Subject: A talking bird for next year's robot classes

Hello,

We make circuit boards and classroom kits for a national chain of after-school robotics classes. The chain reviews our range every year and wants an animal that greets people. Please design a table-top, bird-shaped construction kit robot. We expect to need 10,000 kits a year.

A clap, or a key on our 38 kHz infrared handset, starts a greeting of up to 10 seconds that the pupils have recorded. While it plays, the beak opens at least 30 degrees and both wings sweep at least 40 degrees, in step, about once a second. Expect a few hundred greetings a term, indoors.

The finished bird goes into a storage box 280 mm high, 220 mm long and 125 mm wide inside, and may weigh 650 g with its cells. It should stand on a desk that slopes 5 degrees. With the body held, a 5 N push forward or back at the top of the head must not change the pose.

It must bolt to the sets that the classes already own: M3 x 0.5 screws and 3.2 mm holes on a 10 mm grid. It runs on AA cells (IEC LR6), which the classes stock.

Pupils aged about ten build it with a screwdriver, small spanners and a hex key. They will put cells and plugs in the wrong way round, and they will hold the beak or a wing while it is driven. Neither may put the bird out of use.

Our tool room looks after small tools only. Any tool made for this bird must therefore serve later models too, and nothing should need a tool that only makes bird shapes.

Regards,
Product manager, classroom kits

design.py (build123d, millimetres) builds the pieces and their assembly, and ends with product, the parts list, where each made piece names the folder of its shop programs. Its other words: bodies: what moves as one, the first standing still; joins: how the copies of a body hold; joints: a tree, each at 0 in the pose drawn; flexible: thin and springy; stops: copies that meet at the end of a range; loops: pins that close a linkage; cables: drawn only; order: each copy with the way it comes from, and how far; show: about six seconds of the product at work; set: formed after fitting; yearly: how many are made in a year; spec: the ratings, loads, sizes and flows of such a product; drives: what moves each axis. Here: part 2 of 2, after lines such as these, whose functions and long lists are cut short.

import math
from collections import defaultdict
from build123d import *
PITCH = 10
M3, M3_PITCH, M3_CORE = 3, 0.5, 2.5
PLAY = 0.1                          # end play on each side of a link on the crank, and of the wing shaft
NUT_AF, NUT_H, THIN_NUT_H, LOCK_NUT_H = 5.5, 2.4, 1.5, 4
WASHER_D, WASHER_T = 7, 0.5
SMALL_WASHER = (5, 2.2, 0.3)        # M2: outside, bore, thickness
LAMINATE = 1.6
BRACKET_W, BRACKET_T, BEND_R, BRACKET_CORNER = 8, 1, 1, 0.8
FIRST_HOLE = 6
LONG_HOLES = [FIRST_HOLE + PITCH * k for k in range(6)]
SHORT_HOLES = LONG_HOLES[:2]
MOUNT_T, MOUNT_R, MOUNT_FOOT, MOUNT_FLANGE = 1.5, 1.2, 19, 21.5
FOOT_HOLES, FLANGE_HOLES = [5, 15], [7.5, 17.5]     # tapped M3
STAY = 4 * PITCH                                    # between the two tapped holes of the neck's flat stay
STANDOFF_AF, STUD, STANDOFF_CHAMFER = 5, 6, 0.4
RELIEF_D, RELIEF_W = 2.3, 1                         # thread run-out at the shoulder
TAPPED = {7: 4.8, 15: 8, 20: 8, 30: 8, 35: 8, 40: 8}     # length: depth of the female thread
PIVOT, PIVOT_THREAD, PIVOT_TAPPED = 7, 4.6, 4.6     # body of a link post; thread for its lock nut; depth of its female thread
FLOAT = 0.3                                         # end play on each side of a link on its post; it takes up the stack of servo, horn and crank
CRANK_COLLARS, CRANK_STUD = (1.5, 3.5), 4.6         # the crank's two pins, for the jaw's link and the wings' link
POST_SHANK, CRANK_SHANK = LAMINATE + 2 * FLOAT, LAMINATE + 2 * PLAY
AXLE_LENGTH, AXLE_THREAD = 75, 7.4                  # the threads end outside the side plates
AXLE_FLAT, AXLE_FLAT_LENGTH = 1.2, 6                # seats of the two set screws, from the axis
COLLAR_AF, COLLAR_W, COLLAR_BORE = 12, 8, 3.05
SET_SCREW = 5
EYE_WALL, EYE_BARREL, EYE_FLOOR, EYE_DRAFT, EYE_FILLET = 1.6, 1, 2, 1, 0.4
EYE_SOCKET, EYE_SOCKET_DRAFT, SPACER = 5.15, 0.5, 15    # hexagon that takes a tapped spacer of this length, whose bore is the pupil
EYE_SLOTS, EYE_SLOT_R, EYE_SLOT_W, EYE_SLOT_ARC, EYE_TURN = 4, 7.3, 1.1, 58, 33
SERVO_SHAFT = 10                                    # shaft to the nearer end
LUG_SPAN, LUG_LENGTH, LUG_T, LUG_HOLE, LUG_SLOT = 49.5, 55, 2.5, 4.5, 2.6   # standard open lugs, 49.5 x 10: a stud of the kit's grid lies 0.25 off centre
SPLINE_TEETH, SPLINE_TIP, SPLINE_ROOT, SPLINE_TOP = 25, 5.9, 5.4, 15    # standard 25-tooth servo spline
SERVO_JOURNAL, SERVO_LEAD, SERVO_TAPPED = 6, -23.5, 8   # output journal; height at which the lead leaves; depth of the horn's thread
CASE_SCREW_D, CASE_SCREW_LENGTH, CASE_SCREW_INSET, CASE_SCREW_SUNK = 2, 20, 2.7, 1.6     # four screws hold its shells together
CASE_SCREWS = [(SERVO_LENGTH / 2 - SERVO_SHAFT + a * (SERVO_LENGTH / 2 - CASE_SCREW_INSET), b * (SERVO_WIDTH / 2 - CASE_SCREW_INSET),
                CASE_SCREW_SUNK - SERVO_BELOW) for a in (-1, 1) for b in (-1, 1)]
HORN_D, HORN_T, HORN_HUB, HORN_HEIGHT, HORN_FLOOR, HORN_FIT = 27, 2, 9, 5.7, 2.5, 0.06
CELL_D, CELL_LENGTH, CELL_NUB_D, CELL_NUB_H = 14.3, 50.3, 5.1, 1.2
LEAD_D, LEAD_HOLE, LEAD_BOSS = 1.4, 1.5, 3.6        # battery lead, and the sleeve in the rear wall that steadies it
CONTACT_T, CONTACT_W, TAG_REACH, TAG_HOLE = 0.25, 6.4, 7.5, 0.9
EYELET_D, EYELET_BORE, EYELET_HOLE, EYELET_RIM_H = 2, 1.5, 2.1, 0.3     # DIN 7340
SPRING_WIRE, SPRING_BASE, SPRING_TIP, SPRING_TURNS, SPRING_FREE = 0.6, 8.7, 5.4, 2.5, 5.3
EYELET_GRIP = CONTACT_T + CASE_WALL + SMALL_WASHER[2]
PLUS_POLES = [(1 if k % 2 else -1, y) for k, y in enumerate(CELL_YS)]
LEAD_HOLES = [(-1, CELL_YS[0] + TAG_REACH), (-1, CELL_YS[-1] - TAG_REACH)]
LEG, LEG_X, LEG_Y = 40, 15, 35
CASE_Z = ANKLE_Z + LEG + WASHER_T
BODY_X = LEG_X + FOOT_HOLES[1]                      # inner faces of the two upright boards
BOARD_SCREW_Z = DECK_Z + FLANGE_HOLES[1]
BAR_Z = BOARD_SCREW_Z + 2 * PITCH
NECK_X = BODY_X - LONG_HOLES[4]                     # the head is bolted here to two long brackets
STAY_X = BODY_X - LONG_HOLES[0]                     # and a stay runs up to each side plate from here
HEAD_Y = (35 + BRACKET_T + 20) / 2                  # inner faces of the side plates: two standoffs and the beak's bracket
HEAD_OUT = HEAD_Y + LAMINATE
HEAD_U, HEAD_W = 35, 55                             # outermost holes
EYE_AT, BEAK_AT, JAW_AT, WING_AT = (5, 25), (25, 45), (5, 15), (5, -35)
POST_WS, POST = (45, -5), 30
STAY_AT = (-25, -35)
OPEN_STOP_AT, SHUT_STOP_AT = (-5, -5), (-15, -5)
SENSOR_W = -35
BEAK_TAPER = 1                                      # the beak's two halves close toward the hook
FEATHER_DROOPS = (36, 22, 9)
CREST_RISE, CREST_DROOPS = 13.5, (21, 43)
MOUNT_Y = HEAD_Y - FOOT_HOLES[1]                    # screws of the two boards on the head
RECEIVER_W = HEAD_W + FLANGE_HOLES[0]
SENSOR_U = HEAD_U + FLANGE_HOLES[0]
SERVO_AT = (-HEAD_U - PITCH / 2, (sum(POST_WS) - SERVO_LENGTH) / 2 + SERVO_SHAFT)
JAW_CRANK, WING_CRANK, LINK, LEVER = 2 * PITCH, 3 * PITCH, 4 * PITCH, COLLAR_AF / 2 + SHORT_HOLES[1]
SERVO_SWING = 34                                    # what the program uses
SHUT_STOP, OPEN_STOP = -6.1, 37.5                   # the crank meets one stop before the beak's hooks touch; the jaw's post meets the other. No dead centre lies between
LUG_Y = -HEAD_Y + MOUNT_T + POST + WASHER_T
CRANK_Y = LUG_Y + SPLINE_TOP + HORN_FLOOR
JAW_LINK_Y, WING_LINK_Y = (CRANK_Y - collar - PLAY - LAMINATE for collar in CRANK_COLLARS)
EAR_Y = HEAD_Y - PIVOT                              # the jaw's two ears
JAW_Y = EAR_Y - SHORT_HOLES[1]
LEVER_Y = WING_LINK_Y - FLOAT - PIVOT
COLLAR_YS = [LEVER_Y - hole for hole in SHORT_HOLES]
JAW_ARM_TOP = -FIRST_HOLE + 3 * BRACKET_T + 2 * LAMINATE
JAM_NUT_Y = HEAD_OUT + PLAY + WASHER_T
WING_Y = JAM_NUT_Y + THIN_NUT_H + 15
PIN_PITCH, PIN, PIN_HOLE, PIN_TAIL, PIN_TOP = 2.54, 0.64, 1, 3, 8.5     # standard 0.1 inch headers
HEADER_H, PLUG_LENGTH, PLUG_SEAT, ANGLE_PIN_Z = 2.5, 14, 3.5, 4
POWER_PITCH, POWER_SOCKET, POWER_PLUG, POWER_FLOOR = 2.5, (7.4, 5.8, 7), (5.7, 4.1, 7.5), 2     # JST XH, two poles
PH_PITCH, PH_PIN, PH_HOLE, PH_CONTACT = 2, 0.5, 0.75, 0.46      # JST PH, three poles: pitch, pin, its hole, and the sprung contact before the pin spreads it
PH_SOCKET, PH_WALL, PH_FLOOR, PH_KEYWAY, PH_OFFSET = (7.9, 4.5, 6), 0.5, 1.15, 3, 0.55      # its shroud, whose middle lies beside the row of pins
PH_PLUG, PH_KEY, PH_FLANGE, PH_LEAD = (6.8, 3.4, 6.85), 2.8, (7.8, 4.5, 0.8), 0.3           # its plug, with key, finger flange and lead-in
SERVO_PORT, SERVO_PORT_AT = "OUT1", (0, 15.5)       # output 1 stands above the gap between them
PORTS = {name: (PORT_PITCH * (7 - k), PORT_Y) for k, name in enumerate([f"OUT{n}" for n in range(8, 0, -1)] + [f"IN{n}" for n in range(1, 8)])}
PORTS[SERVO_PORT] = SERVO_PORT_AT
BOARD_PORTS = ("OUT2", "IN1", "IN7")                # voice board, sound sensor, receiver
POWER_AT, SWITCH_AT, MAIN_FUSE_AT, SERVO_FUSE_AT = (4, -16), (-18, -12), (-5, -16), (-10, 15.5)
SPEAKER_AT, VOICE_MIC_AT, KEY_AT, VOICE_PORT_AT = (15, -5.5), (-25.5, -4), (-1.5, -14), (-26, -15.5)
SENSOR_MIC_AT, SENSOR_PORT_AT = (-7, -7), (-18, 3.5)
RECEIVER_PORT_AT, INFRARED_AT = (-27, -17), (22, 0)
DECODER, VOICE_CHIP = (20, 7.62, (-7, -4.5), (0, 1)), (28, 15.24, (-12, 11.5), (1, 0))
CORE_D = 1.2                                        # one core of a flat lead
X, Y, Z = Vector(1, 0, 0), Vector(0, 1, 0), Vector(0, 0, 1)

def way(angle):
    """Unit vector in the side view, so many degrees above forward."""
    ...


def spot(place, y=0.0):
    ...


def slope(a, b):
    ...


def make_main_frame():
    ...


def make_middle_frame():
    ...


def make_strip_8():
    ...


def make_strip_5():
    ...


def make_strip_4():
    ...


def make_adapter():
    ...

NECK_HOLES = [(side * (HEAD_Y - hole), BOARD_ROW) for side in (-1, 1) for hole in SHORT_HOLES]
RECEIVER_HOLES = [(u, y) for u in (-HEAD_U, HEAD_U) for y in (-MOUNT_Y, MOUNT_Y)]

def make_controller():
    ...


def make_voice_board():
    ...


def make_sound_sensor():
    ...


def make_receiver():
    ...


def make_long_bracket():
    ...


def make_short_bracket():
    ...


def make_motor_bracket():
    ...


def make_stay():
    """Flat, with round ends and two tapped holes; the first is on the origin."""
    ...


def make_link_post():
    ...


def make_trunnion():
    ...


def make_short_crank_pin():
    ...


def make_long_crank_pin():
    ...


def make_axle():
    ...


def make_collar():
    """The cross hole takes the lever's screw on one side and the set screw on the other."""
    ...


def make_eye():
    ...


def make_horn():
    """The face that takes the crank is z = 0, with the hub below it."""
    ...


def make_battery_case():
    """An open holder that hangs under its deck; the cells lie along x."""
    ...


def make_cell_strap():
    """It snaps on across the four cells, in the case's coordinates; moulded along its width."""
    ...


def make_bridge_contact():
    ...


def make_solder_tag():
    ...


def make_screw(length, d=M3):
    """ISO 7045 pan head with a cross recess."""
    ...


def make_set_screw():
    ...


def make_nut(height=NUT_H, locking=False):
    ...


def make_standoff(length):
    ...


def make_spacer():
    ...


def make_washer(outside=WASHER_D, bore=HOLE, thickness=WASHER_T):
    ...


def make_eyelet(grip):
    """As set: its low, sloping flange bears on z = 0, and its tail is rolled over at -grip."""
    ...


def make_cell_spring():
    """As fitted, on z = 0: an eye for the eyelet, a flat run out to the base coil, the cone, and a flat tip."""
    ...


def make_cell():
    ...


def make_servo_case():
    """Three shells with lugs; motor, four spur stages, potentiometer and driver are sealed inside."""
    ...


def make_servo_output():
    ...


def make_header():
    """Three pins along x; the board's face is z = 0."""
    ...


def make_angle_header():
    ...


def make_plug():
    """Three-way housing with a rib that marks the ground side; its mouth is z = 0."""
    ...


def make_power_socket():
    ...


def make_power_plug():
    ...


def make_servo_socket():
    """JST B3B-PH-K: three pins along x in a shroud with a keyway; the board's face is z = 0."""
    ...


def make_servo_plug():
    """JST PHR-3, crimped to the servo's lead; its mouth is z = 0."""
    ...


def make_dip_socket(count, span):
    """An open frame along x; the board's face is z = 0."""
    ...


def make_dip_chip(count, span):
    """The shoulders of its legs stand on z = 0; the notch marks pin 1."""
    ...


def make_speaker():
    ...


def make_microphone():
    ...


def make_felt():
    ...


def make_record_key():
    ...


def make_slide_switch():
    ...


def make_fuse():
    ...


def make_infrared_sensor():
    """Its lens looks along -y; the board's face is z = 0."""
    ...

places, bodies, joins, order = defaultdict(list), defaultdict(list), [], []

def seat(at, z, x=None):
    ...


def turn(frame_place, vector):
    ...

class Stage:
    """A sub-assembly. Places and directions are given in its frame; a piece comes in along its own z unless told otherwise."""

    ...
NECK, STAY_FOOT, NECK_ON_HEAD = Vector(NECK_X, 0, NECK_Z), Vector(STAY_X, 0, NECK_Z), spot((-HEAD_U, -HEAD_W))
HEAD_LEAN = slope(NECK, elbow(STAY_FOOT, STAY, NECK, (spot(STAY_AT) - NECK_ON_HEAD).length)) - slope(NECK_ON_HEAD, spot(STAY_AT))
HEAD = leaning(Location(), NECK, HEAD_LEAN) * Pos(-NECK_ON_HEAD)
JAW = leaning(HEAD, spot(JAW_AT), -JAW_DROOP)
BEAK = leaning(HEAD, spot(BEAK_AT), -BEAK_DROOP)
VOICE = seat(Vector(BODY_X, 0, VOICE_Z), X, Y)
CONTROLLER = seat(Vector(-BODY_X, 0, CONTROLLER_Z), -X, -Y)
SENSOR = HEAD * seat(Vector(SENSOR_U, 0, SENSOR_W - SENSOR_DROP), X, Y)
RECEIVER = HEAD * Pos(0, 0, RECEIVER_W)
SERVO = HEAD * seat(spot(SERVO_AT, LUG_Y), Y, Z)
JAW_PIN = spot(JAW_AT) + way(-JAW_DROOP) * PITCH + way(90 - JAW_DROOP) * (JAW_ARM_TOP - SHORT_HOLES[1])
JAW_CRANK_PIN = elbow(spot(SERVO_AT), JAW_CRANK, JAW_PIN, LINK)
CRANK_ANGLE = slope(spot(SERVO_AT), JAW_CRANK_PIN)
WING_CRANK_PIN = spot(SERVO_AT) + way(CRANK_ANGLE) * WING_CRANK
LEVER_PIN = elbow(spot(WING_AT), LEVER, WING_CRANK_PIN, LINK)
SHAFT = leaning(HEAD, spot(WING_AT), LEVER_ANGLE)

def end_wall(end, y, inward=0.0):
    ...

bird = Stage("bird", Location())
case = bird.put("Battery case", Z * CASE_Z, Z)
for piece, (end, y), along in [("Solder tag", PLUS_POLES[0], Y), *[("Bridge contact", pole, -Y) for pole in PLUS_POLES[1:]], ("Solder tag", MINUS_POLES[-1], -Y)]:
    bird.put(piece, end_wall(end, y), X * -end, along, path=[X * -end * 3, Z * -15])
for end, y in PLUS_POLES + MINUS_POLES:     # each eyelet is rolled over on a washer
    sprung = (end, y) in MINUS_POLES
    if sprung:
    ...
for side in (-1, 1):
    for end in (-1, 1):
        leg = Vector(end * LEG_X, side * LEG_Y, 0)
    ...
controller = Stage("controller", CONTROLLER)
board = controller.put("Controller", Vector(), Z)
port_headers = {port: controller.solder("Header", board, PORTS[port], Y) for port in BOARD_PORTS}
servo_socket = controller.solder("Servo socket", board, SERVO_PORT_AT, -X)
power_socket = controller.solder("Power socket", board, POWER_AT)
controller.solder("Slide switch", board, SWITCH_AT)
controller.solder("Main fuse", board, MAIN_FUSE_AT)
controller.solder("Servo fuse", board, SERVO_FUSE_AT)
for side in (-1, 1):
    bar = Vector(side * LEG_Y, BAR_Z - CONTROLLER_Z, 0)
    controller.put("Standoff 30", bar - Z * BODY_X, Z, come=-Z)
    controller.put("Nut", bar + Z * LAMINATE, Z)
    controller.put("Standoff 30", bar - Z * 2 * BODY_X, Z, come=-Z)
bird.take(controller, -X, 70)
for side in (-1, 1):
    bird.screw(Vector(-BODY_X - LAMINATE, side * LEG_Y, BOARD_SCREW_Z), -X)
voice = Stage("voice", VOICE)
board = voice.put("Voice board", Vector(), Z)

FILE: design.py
voice_header = voice.solder("Header", board, VOICE_PORT_AT, Y)
voice.chip("Voice chip", board, VOICE_CHIP, X)
voice.solder("Speaker", board, SPEAKER_AT)
voice.solder("Record key", board, KEY_AT)
voice.microphone(board, VOICE_MIC_AT)


# ---- Head plates, each with its brackets, a trunnion for the jaw, its half of the neck and its eye
def head_plate(name, side):
    plate, out = Stage(name, HEAD), Y * side
    plate.put("Main frame", out * HEAD_Y, out, Z)
    for u in (-HEAD_U, HEAD_U):
        plate.bracket("Motor bracket", Vector(u, side * HEAD_Y, RECEIVER_W), -out, -Z, -out)
        plate.screw(Vector(u, side * HEAD_OUT, HEAD_W), out)
    plate.bracket("Motor bracket", Vector(SENSOR_U, side * HEAD_Y, SENSOR_W), -out, -X, -out)
    for hole in FLANGE_HOLES:
        plate.screw(Vector(SENSOR_U - hole, side * HEAD_OUT, SENSOR_W), out)
    plate.put("Trunnion", spot(JAW_AT, side * HEAD_Y), -out)
    plate.screw(spot(JAW_AT, side * HEAD_OUT), out, 5)
    if side > 0:
        for stop in (OPEN_STOP_AT, SHUT_STOP_AT):
            plate.put("Standoff 7", spot(stop, HEAD_Y - 7), Y, Z, come=-Y)      # the linkage's stops
            plate.put("Nut", spot(stop, HEAD_OUT), Y)
    level = way(-HEAD_LEAN)
    foot = NECK_ON_HEAD + level * (STAY_X - NECK_X)
    plate.bracket("Long bracket", NECK_ON_HEAD + level * (BODY_X - NECK_X) + out * HEAD_Y, -level, -out, -out)
    plate.bolt(NECK_ON_HEAD + out * HEAD_OUT, out, LAMINATE + BRACKET_T)
    for k in range(2):
        plate.put("Washer", spot(STAY_AT, side * (HEAD_Y - k * WASHER_T)), -out)
    plate.put("Stay", foot + out * (HEAD_Y - BRACKET_T), -out, spot(STAY_AT) - foot, travel=25)
    plate.screw(foot + out * HEAD_Y, out, 4)
    plate.screw(spot(STAY_AT, side * HEAD_OUT), out)
    plate.put("Eye", spot(EYE_AT, side * HEAD_OUT), out, way(EYE_TURN))
    plate.put("Spacer", spot(EYE_AT, side * (HEAD_OUT + EYE_FLOOR)), out, way(EYE_TURN), travel=25)
    plate.screw(spot(EYE_AT, side * HEAD_Y), -out, 10)
    return plate


# The near plate lies flat, and all that follows is lowered onto it and screwed from above while the head is open
head = head_plate("head", -1)

# ---- Servo on two posts. The upper one is run onto a screw that is already tight in its bracket; the lower stands on washers of the same height
for k in range(3):
    head.put("Washer", Vector(-HEAD_U, -HEAD_Y + k * WASHER_T, POST_WS[1]), Y)
for w in POST_WS:
    head.screw(Vector(-HEAD_U, -HEAD_OUT, w), -Y, 10)
    head.put(f"Standoff {POST}", Vector(-HEAD_U, MOUNT_T - HEAD_Y, w), Y)
    head.put("Washer", Vector(-HEAD_U, LUG_Y - WASHER_T, w), Y)
servo = Stage("servo", SERVO)
servo.put("Servo case", Vector(), Z)
servo.put("Servo output", Vector(), Z, X.rotate(Axis.Z, 90 - CRANK_ANGLE), body="crank")
servo.steps[0]["put"] += servo.steps.pop()["put"]
for at in CASE_SCREWS:      # they come fitted in the servo
    servo.put("Case screw", Vector(at), -Z, travel=25)
head.take(servo, Y, 45)
for w in POST_WS:
    head.put("Washer", Vector(-HEAD_U, LUG_Y + LUG_T, w), Y)
    head.put("Nut", Vector(-HEAD_U, LUG_Y + LUG_T + WASHER_T, w), Y, Z)

# ---- Jaw: two short brackets on a strip are its ears; the adapter carries the long bracket, and a third short one that takes the link
jaw = Stage("jaw", JAW, "jaw")
floor = BRACKET_T - FIRST_HOLE
deck = floor + LAMINATE
jaw.put("Strip 4", Z * floor, Z, Y)
for side in (-1, 1):
    jaw.bracket("Short bracket", Vector(0, side * EAR_Y, -FIRST_HOLE), Y * -side, Z, -Z)
    jaw.bolt(Vector(0, side * (EAR_Y - FIRST_HOLE), -FIRST_HOLE), -Z, BRACKET_T + LAMINATE)
jaw.put("Adapter", Vector(PITCH / 2, 0, deck), Z)
jaw.bolt(Vector(0, -JAW_Y, -FIRST_HOLE), -Z, BRACKET_T + 2 * LAMINATE, Y, 10)
jaw.bracket("Long bracket", Vector(LONG_HOLES[-1], JAW_Y, deck + LAMINATE), -X, Z, Z)
jaw.bolt(Vector(0, JAW_Y, -FIRST_HOLE), -Z, 2 * BRACKET_T + 2 * LAMINATE, Y, 10)
for k in range(2):
    jaw.put("Washer", Vector(PITCH, -JAW_Y, deck + LAMINATE + k * WASHER_T), Z)
jaw.bracket("Short bracket", Vector(PITCH, JAW_Y + FIRST_HOLE, JAW_ARM_TOP), -Y, -Z, Z)
for side in (-1, 1):
    jaw.bolt(Vector(PITCH, side * JAW_Y, deck), -Z, 2 * BRACKET_T + LAMINATE)
pin = Vector(PITCH, JAW_Y + FIRST_HOLE, JAW_ARM_TOP - SHORT_HOLES[1])
jaw.put("Link post", pin, Y)
jaw.screw(pin - Y * BRACKET_T, -Y, 5)
head.take(jaw, Y, 60)

# ---- Wing shaft: the lever is screwed to two collars, whose set screws bear on the axle's flats
shaft = Stage("shaft", SHAFT, "wings")
shaft.bracket("Short bracket", Vector(COLLAR_AF / 2, LEVER_Y, 0), -Y, X, X)
for y in COLLAR_YS:
    shaft.put("Collar", Y * (y - COLLAR_W / 2), Y, Z, come=-X)
    shaft.screw(Vector(COLLAR_AF / 2 + BRACKET_T, y, 0), X, 5)
shaft.put("Link post", Vector(LEVER, LEVER_Y, 0), Y)
shaft.screw(Vector(LEVER, LEVER_Y - BRACKET_T, 0), -Y, 5)
shaft.put("Axle", Vector(), Y, X, travel=60)
for y in COLLAR_YS:
    shaft.put("Set screw", Vector(-AXLE_FLAT - SET_SCREW, y, 0), -X, Y)
head.take(shaft, Y, 80)

# ---- Crank and links. The horn goes on with the servo centred and the beak half open; the nearest tooth is 7.2 degrees out at most,
# which the program's start position takes up, as the servo has 180 and the linkage needs 34. Each lock nut leaves its link free on the plain shank
crank, along = Stage("crank", HEAD, "crank"), way(CRANK_ANGLE)
crank.put("Horn", spot(SERVO_AT, CRANK_Y), Y, along)
crank_arm = crank.strip(4, spot(SERVO_AT, CRANK_Y), CRANK_ANGLE, Y)
crank.bolt(spot(SERVO_AT, CRANK_Y + LAMINATE) + along * PITCH, Y, LAMINATE + HORN_T, way(CRANK_ANGLE + 90))
LINKS = [("jaw link", "Short crank pin", JAW_CRANK_PIN, JAW_PIN, JAW_LINK_Y), ("wing link", "Long crank pin", WING_CRANK_PIN, LEVER_PIN, WING_LINK_Y)]
for _, piece, start, _, _ in LINKS:
    crank.put(piece, start + Y * CRANK_Y, -Y, way(CRANK_ANGLE + 90))
    crank.put("Nut", start + Y * (CRANK_Y + LAMINATE), Y, way(CRANK_ANGLE + 90))
for link, _, start, end, y in LINKS:
    crank.strip(5, start + Y * y, slope(start, end), Y, come=-Y, body=link)
    crank.put("Lock nut", start + Y * (y - PLAY), -Y, along.cross(Y))
head.take(crank, Y, 45)
head.screw(spot(SERVO_AT, CRANK_Y + LAMINATE), Y, 10, body="crank")
jaw_nut = head.put("Lock nut", JAW_PIN + Y * (JAW_LINK_Y + LAMINATE + FLOAT), Y, way(OPEN_STOP + 90), body="jaw")
head.put("Lock nut", LEVER_PIN + Y * (WING_LINK_Y + LAMINATE + FLOAT), Y, body="wings")

# ---- Upper beak, clamped between the two standoffs that space the plates
beak = Stage("beak", BEAK)
CLAMP_Y = -HEAD_Y + 35 + BRACKET_T
beak.bracket("Short bracket", Vector(0, CLAMP_Y, SHORT_HOLES[1]), -Y, -Z, Z)
for hole, taper in zip(SHORT_HOLES, (-BEAK_TAPER, BEAK_TAPER)):
    out = X.rotate(Axis.Z, taper)
    beak.bracket("Long bracket", Vector(0, CLAMP_Y - hole, SHORT_HOLES[1] - BRACKET_T) + out * LONG_HOLES[-1], -out, -Z, -Z)
    beak.bolt(Vector(0, CLAMP_Y - hole, SHORT_HOLES[1]), Z, 2 * BRACKET_T)
head.put("Standoff 35", spot(BEAK_AT, -HEAD_Y), Y)
head.screw(spot(BEAK_AT, -HEAD_OUT), -Y)
head.take(beak, Y, 45)
head.put("Standoff 20", spot(BEAK_AT, CLAMP_Y), Y)
head.take(head_plate("far plate", 1), Y, 30)
head.put("Nut", spot(BEAK_AT, HEAD_OUT), Y)

# ---- A jam nut locks each wing's standoff to the axle and sets its end play against a nylon washer
for side in (-1, 1):
    head.put("Thrust washer", spot(WING_AT, side * (HEAD_OUT + PLAY)), Y * side, body="wings")
    head.put("Thin nut", spot(WING_AT, side * JAM_NUT_Y), Y * side, body="wings")
    head.put("Standoff 15", spot(WING_AT, side * (WING_Y - 15)), Y * side, body="wings")

# ---- Sound sensor under the beak
sensor = Stage("sensor", SENSOR)
board = sensor.put("Sound sensor", Vector(), Z)
sensor_header = sensor.solder("Angle header", board, SENSOR_PORT_AT)
sensor.microphone(board, SENSOR_MIC_AT)
head.take(sensor, X, 20)
for side in (-1, 1):
    head.screw(Vector(SENSOR_U + LAMINATE, side * MOUNT_Y, SENSOR_W), X)

# ---- Receiver on top; one of its screws also holds the crest
receiver = Stage("receiver", RECEIVER)
board = receiver.put("Receiver", Vector(), Z)
receiver_header = receiver.solder("Header", board, RECEIVER_PORT_AT, Y)
receiver.chip("Decoder", board, DECODER, -Y)
receiver.solder("Infrared sensor", board, INFRARED_AT, Y)      # it looks forward
head.take(receiver, Z, 20)
CROWN_W, CREST_Y = RECEIVER_W + LAMINATE, SHORT_HOLES[1] - MOUNT_Y
crest = Stage("crest", HEAD)
crest.bracket("Short bracket", Vector(-HEAD_U, CREST_Y, CROWN_W), -Y, Z, Z)
quill = [Vector(-HEAD_U, CREST_Y, CROWN_W + SHORT_HOLES[1]) + way(180 - CREST_RISE) * PITCH * k for k in range(3)]
crest.strip(8, quill[0], 180 - CREST_RISE, Y)
crest.bolt(quill[0] - Y * BRACKET_T, -Y, BRACKET_T + LAMINATE)
crest.strip(4, quill[1], 180 + CREST_DROOPS[1], -Y)
crest.bolt(quill[1] - Y * LAMINATE, -Y, 2 * LAMINATE)
crest.strip(5, quill[2] + Y * LAMINATE, 180 + CREST_DROOPS[0], Y)
crest.bolt(quill[2], -Y, 2 * LAMINATE)
head.take(crest, Z, 20)
for u, y in RECEIVER_HOLES:
    head.screw(Vector(u, y, CROWN_W + (BRACKET_T if u < 0 and y < 0 else 0)), Z, 6 if u < 0 else 4)

# ---- The chest is screwed to nuts that are held behind the head's neck brackets, and both go onto the body from the front
chest = HEAD.inverse() * VOICE
head.take(voice, turn(chest, Z), 30)
for x, y in NECK_HOLES:
    head.put("Nut", (chest * Pos(x, y, -BRACKET_T)).position, turn(chest, -Z), turn(chest, Y), path=[turn(chest, -Z) * 0.8, turn(chest, -Y) * 60])
    head.screw((chest * Pos(x, y, LAMINATE)).position, turn(chest, Z))
bird.take(head, X, 110)
for side in (-1, 1):
    for z in (BOARD_SCREW_Z, BAR_Z):
        bird.screw(Vector(BODY_X + LAMINATE, side * LEG_Y, z), X)

# ---- Wings: each feather is bolted by its root to the second row of the one below
for side in (-1, 1):
    wing, out = Stage("right wing" if side < 0 else "left wing", HEAD, "wings"), Y * side
    root = pivot = spot(WING_AT, side * WING_Y)
    for k, droop in enumerate(FEATHER_DROOPS):
        along, across = way(180 + droop), way(90 + droop)
        wing.put("Middle frame", root + along * 3.5 * PITCH + across * PITCH / 2, out, along)
        if k:
            wing.bolt(root + out * LAMINATE, out, 2 * LAMINATE)
        root += (along + across) * PITCH + out * LAMINATE
    bird.take(wing, turn(HEAD, out), 20)
    bird.put("Nut", (HEAD * Pos(pivot + out * LAMINATE)).position, out, way(HEAD_LEAN + FEATHER_DROOPS[1] + 90), body="wings")

# ---- Cells, strap and plugs
for end, y in PLUS_POLES:
    bird.put("Cell", end_wall(end, y, CONTACT_T + EYELET_RIM_H + CELL_LENGTH), X * end, come=-Z, travel=18)
joins.append([bird.put("Cell strap", Z * CASE_Z, Z, come=-Z), case, "snap"])


def plug(piece, socket, place):
    """Plugs a lead in; returns the place of the plug's mouth."""
    name = bird.put(piece, place.position, turn(place, Z), turn(place, X), travel=10)
    joins.append([name, socket, "press"])       # sprung contacts grip the pins, and the plug pulls off by hand
    return place


def upright(board_place, at):
    return board_place * seat(Vector(*at, LAMINATE + PLUG_SEAT), Z, Y)


servo_plug = plug("Servo plug", servo_socket, CONTROLLER * seat(Vector(*SERVO_PORT_AT, LAMINATE + PH_FLOOR), Z, -X))
port_plugs = {port: plug("Plug", port_headers[port], upright(CONTROLLER, PORTS[port])) for port in BOARD_PORTS}
voice_plug = plug("Plug", voice_header, upright(VOICE, VOICE_PORT_AT))
receiver_plug = plug("Plug", receiver_header, upright(RECEIVER, RECEIVER_PORT_AT))
sensor_plug = plug("Plug", sensor_header, SENSOR * seat(Vector(SENSOR_PORT_AT[0], SENSOR_PORT_AT[1] - PLUG_SEAT, LAMINATE + ANGLE_PIN_Z), -Y, X))
power_plug = plug("Power plug", power_socket, CONTROLLER * Pos(*POWER_AT, LAMINATE + POWER_FLOOR))
order += bird.steps


# ======================================================================== leads
def on_head(u, y, w):
    return (HEAD * Pos(u, y, w)).position


def flat_lead(start, start_pitch, points, port):
    """Brown ground, red supply and orange signal lie side by side across the bird. They twist upright into a plug of the row, and run flat into the servo's."""
    if port == SERVO_PORT:
        end, end_pitch, twist = servo_plug * Pos(0, 0, PH_PLUG[2]), PH_PITCH, Y
    else:
        end, end_pitch, twist = port_plugs[port] * PLUG_END, PIN_PITCH, Vector(-1, 1, 1).normalized()
    points, cores = [(at, Y) for at in points] + [(end.position + Vector(-9, 0, 4), twist)], []
    for k, colour in zip((-1, 0, 1), ("#3a2418 plastic", "#a8321e plastic", "#e8b050 plastic")):
        through = [["frame", (start * Pos(k * start_pitch, 0, 0)).position, turn(start, Z)],
                   *[["frame", at + spread * k * CORE_D] for at, spread in points],
                   ["frame", (end * Pos(k * end_pitch, 0, 0)).position, -turn(end, Z)]]
        cores.append({"d": CORE_D, "finish": colour, "through": through})
    return cores


def over_the_back(y):
    """From the head's open floor over the controller's top edge."""
    return [Vector(-BODY_X, y, 125), Vector(-52, y, 119)]


def battery_lead(hole, pole, colour):
    """From its solder tag out through the sleeve in the rear wall; a pull draws the tag against the wall."""
    start = end_wall(*hole, CONTACT_T) + Z * TAG_HOLE / 2
    socket = (power_plug * Pos(pole * POWER_PITCH / 2, 0, POWER_PLUG[2])).position
    return {"d": LEAD_D, "finish": colour, "through": [["frame", start, -X], ["frame", end_wall(*hole, -6), -X], ["frame", Vector(-43, (2 * start.Y + socket.Y) / 3, start.Z + 2)],
                                                       ["frame", Vector(-51, socket.Y, socket.Z - 7)], ["frame", socket, X]]}


# Rails. 6 V, 1.3 A at most: four AA cells > battery lead > power socket > polarity guard > 6 A slide switch (the stop: it cuts everything) > 1.5 A resettable fuse.
#        5 V, 0.2 A: the controller's regulator, for its processor and every port but output 1. A step-up converter holds its input at 6 V
#        from 2 V upward, and cells of 1.1 V still give 3.5 V while the servo starts. The guard protects all four boards.
# Servo (6 V, 0.2 A running, 1 A at stall; its driver and potentiometer are inside it): output 1, by its own lead with a keyed JST PH plug (2 A), behind a resettable fuse that
# passes its starts, holds 0.35 A and opens within seconds of a stall. Voice board and speaker (5 V, 0.14 A): output 2.
# Sound sensor (5 V, 9 mA): input 1. Infrared receiver (5 V, 20 mA): input 7. Cores are 26 AWG, the other plugs bear 3 A; no lead crosses a joint.
PLUG_END = Pos(0, 0, PLUG_LENGTH)
cables = [
    battery_lead(LEAD_HOLES[0], 1, "red plastic"),
    battery_lead(LEAD_HOLES[1], -1, "black plastic"),
    *flat_lead(SERVO * seat(Vector(-SERVO_SHAFT - 2, 0, SERVO_LEAD), -X, -Y), CORE_D,
               [on_head(-42, -12, -16), on_head(-41, -4, -29), *over_the_back(0)], SERVO_PORT),
    *flat_lead(voice_plug * PLUG_END, PIN_PITCH,
               [Vector(55, -29, 78), Vector(55, -31, 92), Vector(50, -28, 105), Vector(41, -21, 116), Vector(28, -13, 121), *over_the_back(-7)], "OUT2"),
    *flat_lead(sensor_plug * PLUG_END, PIN_PITCH,
               [on_head(43, -21, -63.5), on_head(36, -17, -60), Vector(42, -4, 122), Vector(20, 6, 122), *over_the_back(7)], "IN1"),
    *flat_lead(receiver_plug * PLUG_END, PIN_PITCH,
               [on_head(*p) for p in ((-33, -16, 85), (-47, -14, 80), (-62, -11, 69), (-75, -8, 53), (-83, -4, 33), (-84, 0, 11),
                                      (-82, 5, -10), (-78, 12, -33), (-78, 22, -48))], "IN7"),
]

if __name__ == "__main__":
    def copies(name, piece):
        return [place * piece for place in places[name]]

    assembly = Compound(children=[
        *copies("Main frame", make_main_frame()),  # Main frame
        *copies("Middle frame", make_middle_frame()),  # Middle frame
        *copies("Strip 8", make_strip_8()),  # Strip 8
        *copies("Strip 5", make_strip_5()),  # Strip 5
        *copies("Strip 4", make_strip_4()),  # Strip 4
        *copies("Adapter", make_adapter()),  # Adapter
        *copies("Controller", make_controller()),  # Controller
        *copies("Voice board", make_voice_board()),  # Voice board
        *copies("Sound sensor", make_sound_sensor()),  # Sound sensor
        *copies("Receiver", make_receiver()),  # Receiver
        *copies("Long bracket", make_long_bracket()),  # Long bracket
        *copies("Short bracket", make_short_bracket()),  # Short bracket
        *copies("Motor bracket", make_motor_bracket()),  # Motor bracket
        *copies("Stay", make_stay()),  # Stay
        *copies("Link post", make_link_post()),  # Link post
        *copies("Trunnion", make_trunnion()),  # Trunnion
        *copies("Short crank pin", make_short_crank_pin()),  # Short crank pin
        *copies("Long crank pin", make_long_crank_pin()),  # Long crank pin
        *copies("Axle", make_axle()),  # Axle
        *copies("Collar", make_collar()),  # Collar
        *copies("Eye", make_eye()),  # Eye
        *copies("Horn", make_horn()),  # Horn
        *copies("Battery case", make_battery_case()),  # Battery case
        *copies("Bridge contact", make_bridge_contact()),  # Bridge contact
        *copies("Solder tag", make_solder_tag()),  # Solder tag
        *copies("Cell strap", make_cell_strap()),  # Cell strap
        *copies("Cell spring", make_cell_spring()),  # Cell spring
        *copies("Standoff 7", make_standoff(7)),  # Standoff 7
        *copies("Standoff 15", make_standoff(15)),  # Standoff 15
        *copies("Standoff 20", make_standoff(20)),  # Standoff 20
        *copies("Standoff 30", make_standoff(30)),  # Standoff 30
        *copies("Standoff 35", make_standoff(35)),  # Standoff 35
        *copies("Standoff 40", make_standoff(40)),  # Standoff 40
        *copies("Spacer", make_spacer()),  # Spacer
        *copies("Servo case", make_servo_case()),  # Servo case
        *copies("Servo output", make_servo_output()),  # Servo output
        *copies("Cell", make_cell()),  # Cell
        *copies("Socket 20", make_dip_socket(*DECODER[:2])),  # Socket 20
        *copies("Decoder", make_dip_chip(*DECODER[:2])),  # Decoder
        *copies("Socket 28", make_dip_socket(*VOICE_CHIP[:2])),  # Socket 28
        *copies("Voice chip", make_dip_chip(*VOICE_CHIP[:2])),  # Voice chip
        *copies("Speaker", make_speaker()),  # Speaker
        *copies("Microphone", make_microphone()),  # Microphone
        *copies("Microphone felt", make_felt()),  # Microphone felt
        *copies("Record key", make_record_key()),  # Record key
        *copies("Slide switch", make_slide_switch()),  # Slide switch
        *copies("Main fuse", make_fuse()),  # Main fuse
        *copies("Servo fuse", make_fuse()),  # Servo fuse
        *copies("Infrared sensor", make_infrared_sensor()),  # Infrared sensor
        *copies("Header", make_header()),  # Header
        *copies("Angle header", make_angle_header()),  # Angle header
        *copies("Plug", make_plug()),  # Plug
        *copies("Power socket", make_power_socket()),  # Power socket
        *copies("Power plug", make_power_plug()),  # Power plug
        *copies("Servo socket", make_servo_socket()),  # Servo socket
        *copies("Servo plug", make_servo_plug()),  # Servo plug
        *copies("Screw M3x4", make_screw(4)),  # Screw M3x4
        *copies("Screw M3x5", make_screw(5)),  # Screw M3x5
        *copies("Screw M3x6", make_screw(6)),  # Screw M3x6
        *copies("Screw M3x10", make_screw(10)),  # Screw M3x10
        *copies("Case screw", make_screw(CASE_SCREW_LENGTH, CASE_SCREW_D)),  # Case screw
        *copies("Set screw", make_set_screw()),  # Set screw
        *copies("Nut", make_nut()),  # Nut
        *copies("Thin nut", make_nut(THIN_NUT_H)),  # Thin nut
        *copies("Lock nut", make_nut(locking=True)),  # Lock nut
        *copies("Washer", make_washer()),  # Washer
        *copies("Thrust washer", make_washer()),  # Thrust washer
        *copies("Small washer", make_washer(*SMALL_WASHER)),  # Small washer
        *copies("Short eyelet", make_eyelet(EYELET_GRIP)),  # Short eyelet
        *copies("Long eyelet", make_eyelet(EYELET_GRIP + SPRING_WIRE)),  # Long eyelet
    ])


def made(name, material, finish, **more):
    return {name: {"folder": name.lower().replace(" ", "_"), "material": material, "finish": finish, **more}}


def thread(male, start, end):
    return {"male": male, "d": M3, "pitch": M3_PITCH, "from": start, "to": end}


def pivot_thread(start):
    return thread(True, [0, 0, start], [0, 0, start + PIVOT_THREAD])


def hinge(name, on, moves, at, y, **more):
    return {"name": name, "type": "hinge", "on": on, "moves": moves, "at": on_head(at.X, y, at.Z), "axis": Y, **more}


SERVO_NAME = "standard-size hobby servo 6 V 0.3 Nm, 250:1 spur gearbox, 40 x 20 x 42 over the spline, lugs 49.5 x 10 at 27 from its base"
product = {
    "name": "Parrot construction kit robot",
    "yearly": 10000,
    "pieces": {
        # the black of frames and boards is solder mask on the laminate
        **{k: v for name in ("Main frame", "Middle frame", "Strip 8", "Strip 5", "Strip 4", "Adapter", "Controller", "Voice board", "Sound sensor", "Receiver")
           for k, v in made(name, "FR4", "black plastic").items()},
        **made("Long bracket", "steel DC01", "nickel"),
        **made("Short bracket", "steel DC01", "nickel"),
        **made("Motor bracket", "steel DC01", "nickel", threads=[
            thread(False, [x, 0, 0], [x, 0, MOUNT_T]) for x in FOOT_HOLES] + [thread(False, [0, 0, z], [MOUNT_T, 0, z]) for z in FLANGE_HOLES]),
        **made("Stay", "steel DC01", "nickel", threads=[thread(False, [x, 0, 0], [x, 0, MOUNT_T]) for x in (0, STAY)]),
        **made("Link post", "brass C360", "nickel", threads=[thread(False, [0, 0, 0], [0, 0, PIVOT_TAPPED]), pivot_thread(PIVOT + POST_SHANK)]),
        **made("Trunnion", "brass C360", "nickel", threads=[thread(False, [0, 0, 0], [0, 0, PIVOT_TAPPED])]),
        **{k: v for name, collar in zip(("Short crank pin", "Long crank pin"), CRANK_COLLARS) for k, v in made(name, "brass C360", "nickel", threads=[
            thread(True, [0, 0, -RELIEF_W], [0, 0, -CRANK_STUD]), pivot_thread(collar + CRANK_SHANK)]).items()},
        **made("Axle", "free-cutting steel 11SMnPb30", "nickel", threads=[
            thread(True, [0, 0, s * (AXLE_LENGTH / 2 - AXLE_THREAD)], [0, 0, s * AXLE_LENGTH / 2]) for s in (-1, 1)]),
        **made("Collar", "brass C360", "nickel", threads=[thread(False, [0, -COLLAR_AF / 2, COLLAR_W / 2], [0, COLLAR_AF / 2, COLLAR_W / 2])]),
        **made("Eye", "ABS", "white plastic"),
        **made("Horn", "acetal (POM)", "black plastic"),
        **made("Battery case", "ABS", "black plastic"),
        **made("Cell strap", "ABS", "black plastic"),
        **made("Bridge contact", "brass C260", "nickel"),
        **made("Solder tag", "brass C260", "nickel"),
        "Cell spring": {"bought": f"conical battery spring for AA cells, with rivet eye, nickel-plated wire {SPRING_WIRE}, free length {SPRING_FREE}, 1.8 N/mm",
                        "material": "spring steel", "finish": "nickel", "flexible": True},

        **{f"Standoff {length}": {"bought": f"hexagon standoff M3 x {length}, male-female, {STANDOFF_AF} AF, nickel-plated brass", "material": "brass C360", "finish": "nickel",
                                  "threads": [thread(False, [0, 0, 0], [0, 0, depth]), thread(True, [0, 0, length + RELIEF_W], [0, 0, length + STUD])]}
           for length, depth in TAPPED.items()},
        "Spacer": {"bought": f"hexagon spacer M3 x {SPACER}, tapped through, {STANDOFF_AF} AF, nickel-plated brass", "material": "brass C360", "finish": "nickel",
                   "threads": [thread(False, [0, 0, 0], [0, 0, SPACER])]},
        "Servo case": {"bought": SERVO_NAME, "finish": "black plastic", "grams": 39, "threads": [
            {"male": False, "d": CASE_SCREW_D, "pitch": 0.4, "from": at, "to": Vector(at) + Z * (CASE_SCREW_LENGTH + 2)} for at in CASE_SCREWS]},
        "Servo output": {"bought": SERVO_NAME, "finish": "white plastic", "grams": 2, "threads": [thread(False, [0, 0, SPLINE_TOP], [0, 0, SPLINE_TOP - SERVO_TAPPED])]},
        "Cell": {"bought": "CELL AA", "finish": "black paint", "grams": 23},
        "Socket 20": {"bought": "DIP-20 socket, 7.62 mm", "finish": "black plastic", "grams": 1},
        "Decoder": {"bought": "ATtiny2313A-PU, DIP-20", "finish": "black plastic", "grams": 1.3},
        "Socket 28": {"bought": "DIP-28 socket, 15.24 mm", "finish": "black plastic", "grams": 1.8},
        "Voice chip": {"bought": "ISD1416P, DIP-28", "finish": "black plastic", "grams": 4},
        "Speaker": {"bought": "cased loudspeaker 22 mm 32 ohm 0.5 W, pin mount", "finish": "black plastic", "grams": 5},
        "Microphone": {"bought": "electret microphone capsule 9.4 mm", "finish": "aluminium", "grams": 0.8},
        "Microphone felt": {"bought": "self-adhesive dust felt 8 mm", "finish": "dark grey felt", "material": "felt", "grams": 0.01},
        "Record key": {"bought": "tactile key 6 x 6 with round cap, 12 V 50 mA", "finish": "#b02828 plastic", "grams": 0.6},
        "Slide switch": {"bought": "slide switch 6 A, three pins at 4.7 mm", "finish": "black plastic", "grams": 2},
        "Main fuse": {"bought": "resettable fuse 1.5 A, size 1812", "finish": "black plastic", "grams": 0.05},
        "Servo fuse": {"bought": "resettable fuse 0.35 A, size 1812", "finish": "black plastic", "grams": 0.05},
        "Infrared sensor": {"bought": "infrared receiver module 38 kHz, 5 V, three pins at 2.54 mm", "finish": "black plastic", "grams": 0.4},
        "Header": {"bought": "pin header 1 x 3, 2.54 mm, 3 A", "finish": "black plastic", "grams": 0.2},
        "Angle header": {"bought": "right-angle pin header 1 x 3, 2.54 mm, 3 A", "finish": "black plastic", "grams": 0.2},
        "Plug": {"bought": "three-pole servo plug 2.54 mm, 3 A", "finish": "black plastic", "grams": 0.5},
        "Power socket": {"bought": "JST XH two-pole socket, 3 A", "finish": "white plastic", "grams": 0.3},
        "Power plug": {"bought": "JST XH two-pole plug, 3 A", "finish": "white plastic", "grams": 0.3},
        "Servo socket": {"bought": "JST PH three-pole socket B3B-PH-K, 2 A", "finish": "white plastic", "grams": 0.2},
        "Servo plug": {"bought": "JST PH three-pole plug PHR-3, 2 A", "finish": "white plastic", "grams": 0.2},
        **{f"Screw M3x{length}": {"bought": f"ISO7045 M3x{length}"} for length in (4, 5, 6, 10)},
        "Case screw": {"bought": f"ISO7045 M{CASE_SCREW_D}x{CASE_SCREW_LENGTH}"},
        "Set screw": {"bought": f"ISO4026 M3x{SET_SCREW}"},
        "Nut": {"bought": "ISO4032 M3"},
        "Thin nut": {"bought": "ISO4035 M3"},
        "Lock nut": {"bought": "ISO10511 M3"},
        "Washer": {"bought": "ISO7089 M3"},
        "Thrust washer": {"bought": "NYLON M3"},
        "Small washer": {"bought": "ISO7089 M2"},
        **{name: {"bought": f"hollow rivet (eyelet) DIN 7340, {EYELET_D} x {length}, nickel-plated brass", "material": "brass C260", "finish": "nickel", "set": True}
           for name, length in (("Short eyelet", 3), ("Long eyelet", 3.5))},
    },
    "bodies": dict(bodies),
    "joins": joins,
    "joints": [
        hinge("servo", "frame", "crank", spot(SERVO_AT), CRANK_Y, range=[SHUT_STOP, OPEN_STOP]),
        *[hinge(link, "crank", link, start, y + LAMINATE / 2) for link, _, start, _, y in LINKS],
        hinge("beak", "frame", "jaw", spot(JAW_AT), 0),
        hinge("wings", "frame", "wings", spot(WING_AT), 0),
    ],
    "stops": [{"joint": "servo", "at": SHUT_STOP, "between": [crank_arm, "Standoff 7-2"]}, {"joint": "servo", "at": OPEN_STOP, "between": [jaw_nut, "Standoff 7-1"]}],
    "loops": [
        {"between": ["jaw link", "jaw"], "at": on_head(JAW_PIN.X, JAW_LINK_Y + LAMINATE / 2, JAW_PIN.Z), "axis": Y},
        {"between": ["wing link", "wings"], "at": on_head(LEVER_PIN.X, WING_LINK_Y + LAMINATE / 2, LEVER_PIN.Z), "axis": Y},
    ],
    "drives": [{"joint": "servo", "by": ["Servo case-1", "Servo output-1"], "rated": 0.1, "peak": 0.3, "speed": 300}],
    "cables": cables,
    "order": order,
    "show": [{"light": True, "seconds": 0.6}] + [
        {"move": {"servo": angle}, "seconds": 0.65} for opening in (SERVO_SWING, 15, 22, SERVO_SWING) for angle in (opening, 0)],
    "spec": {
        "grams": 550,
        "volts": 6,
        "work": [{"drive": "servo", "by": "motor", "out": out, "travel": travel, "newtons": load, "rated": 100} for out, travel, load in (("beak", 30, 20), ("wings", 40, 15))],
        "loads": [{"joint": "servo", "newton_metres": 0.3}],    # at stall, with beak or wings held
    },
}
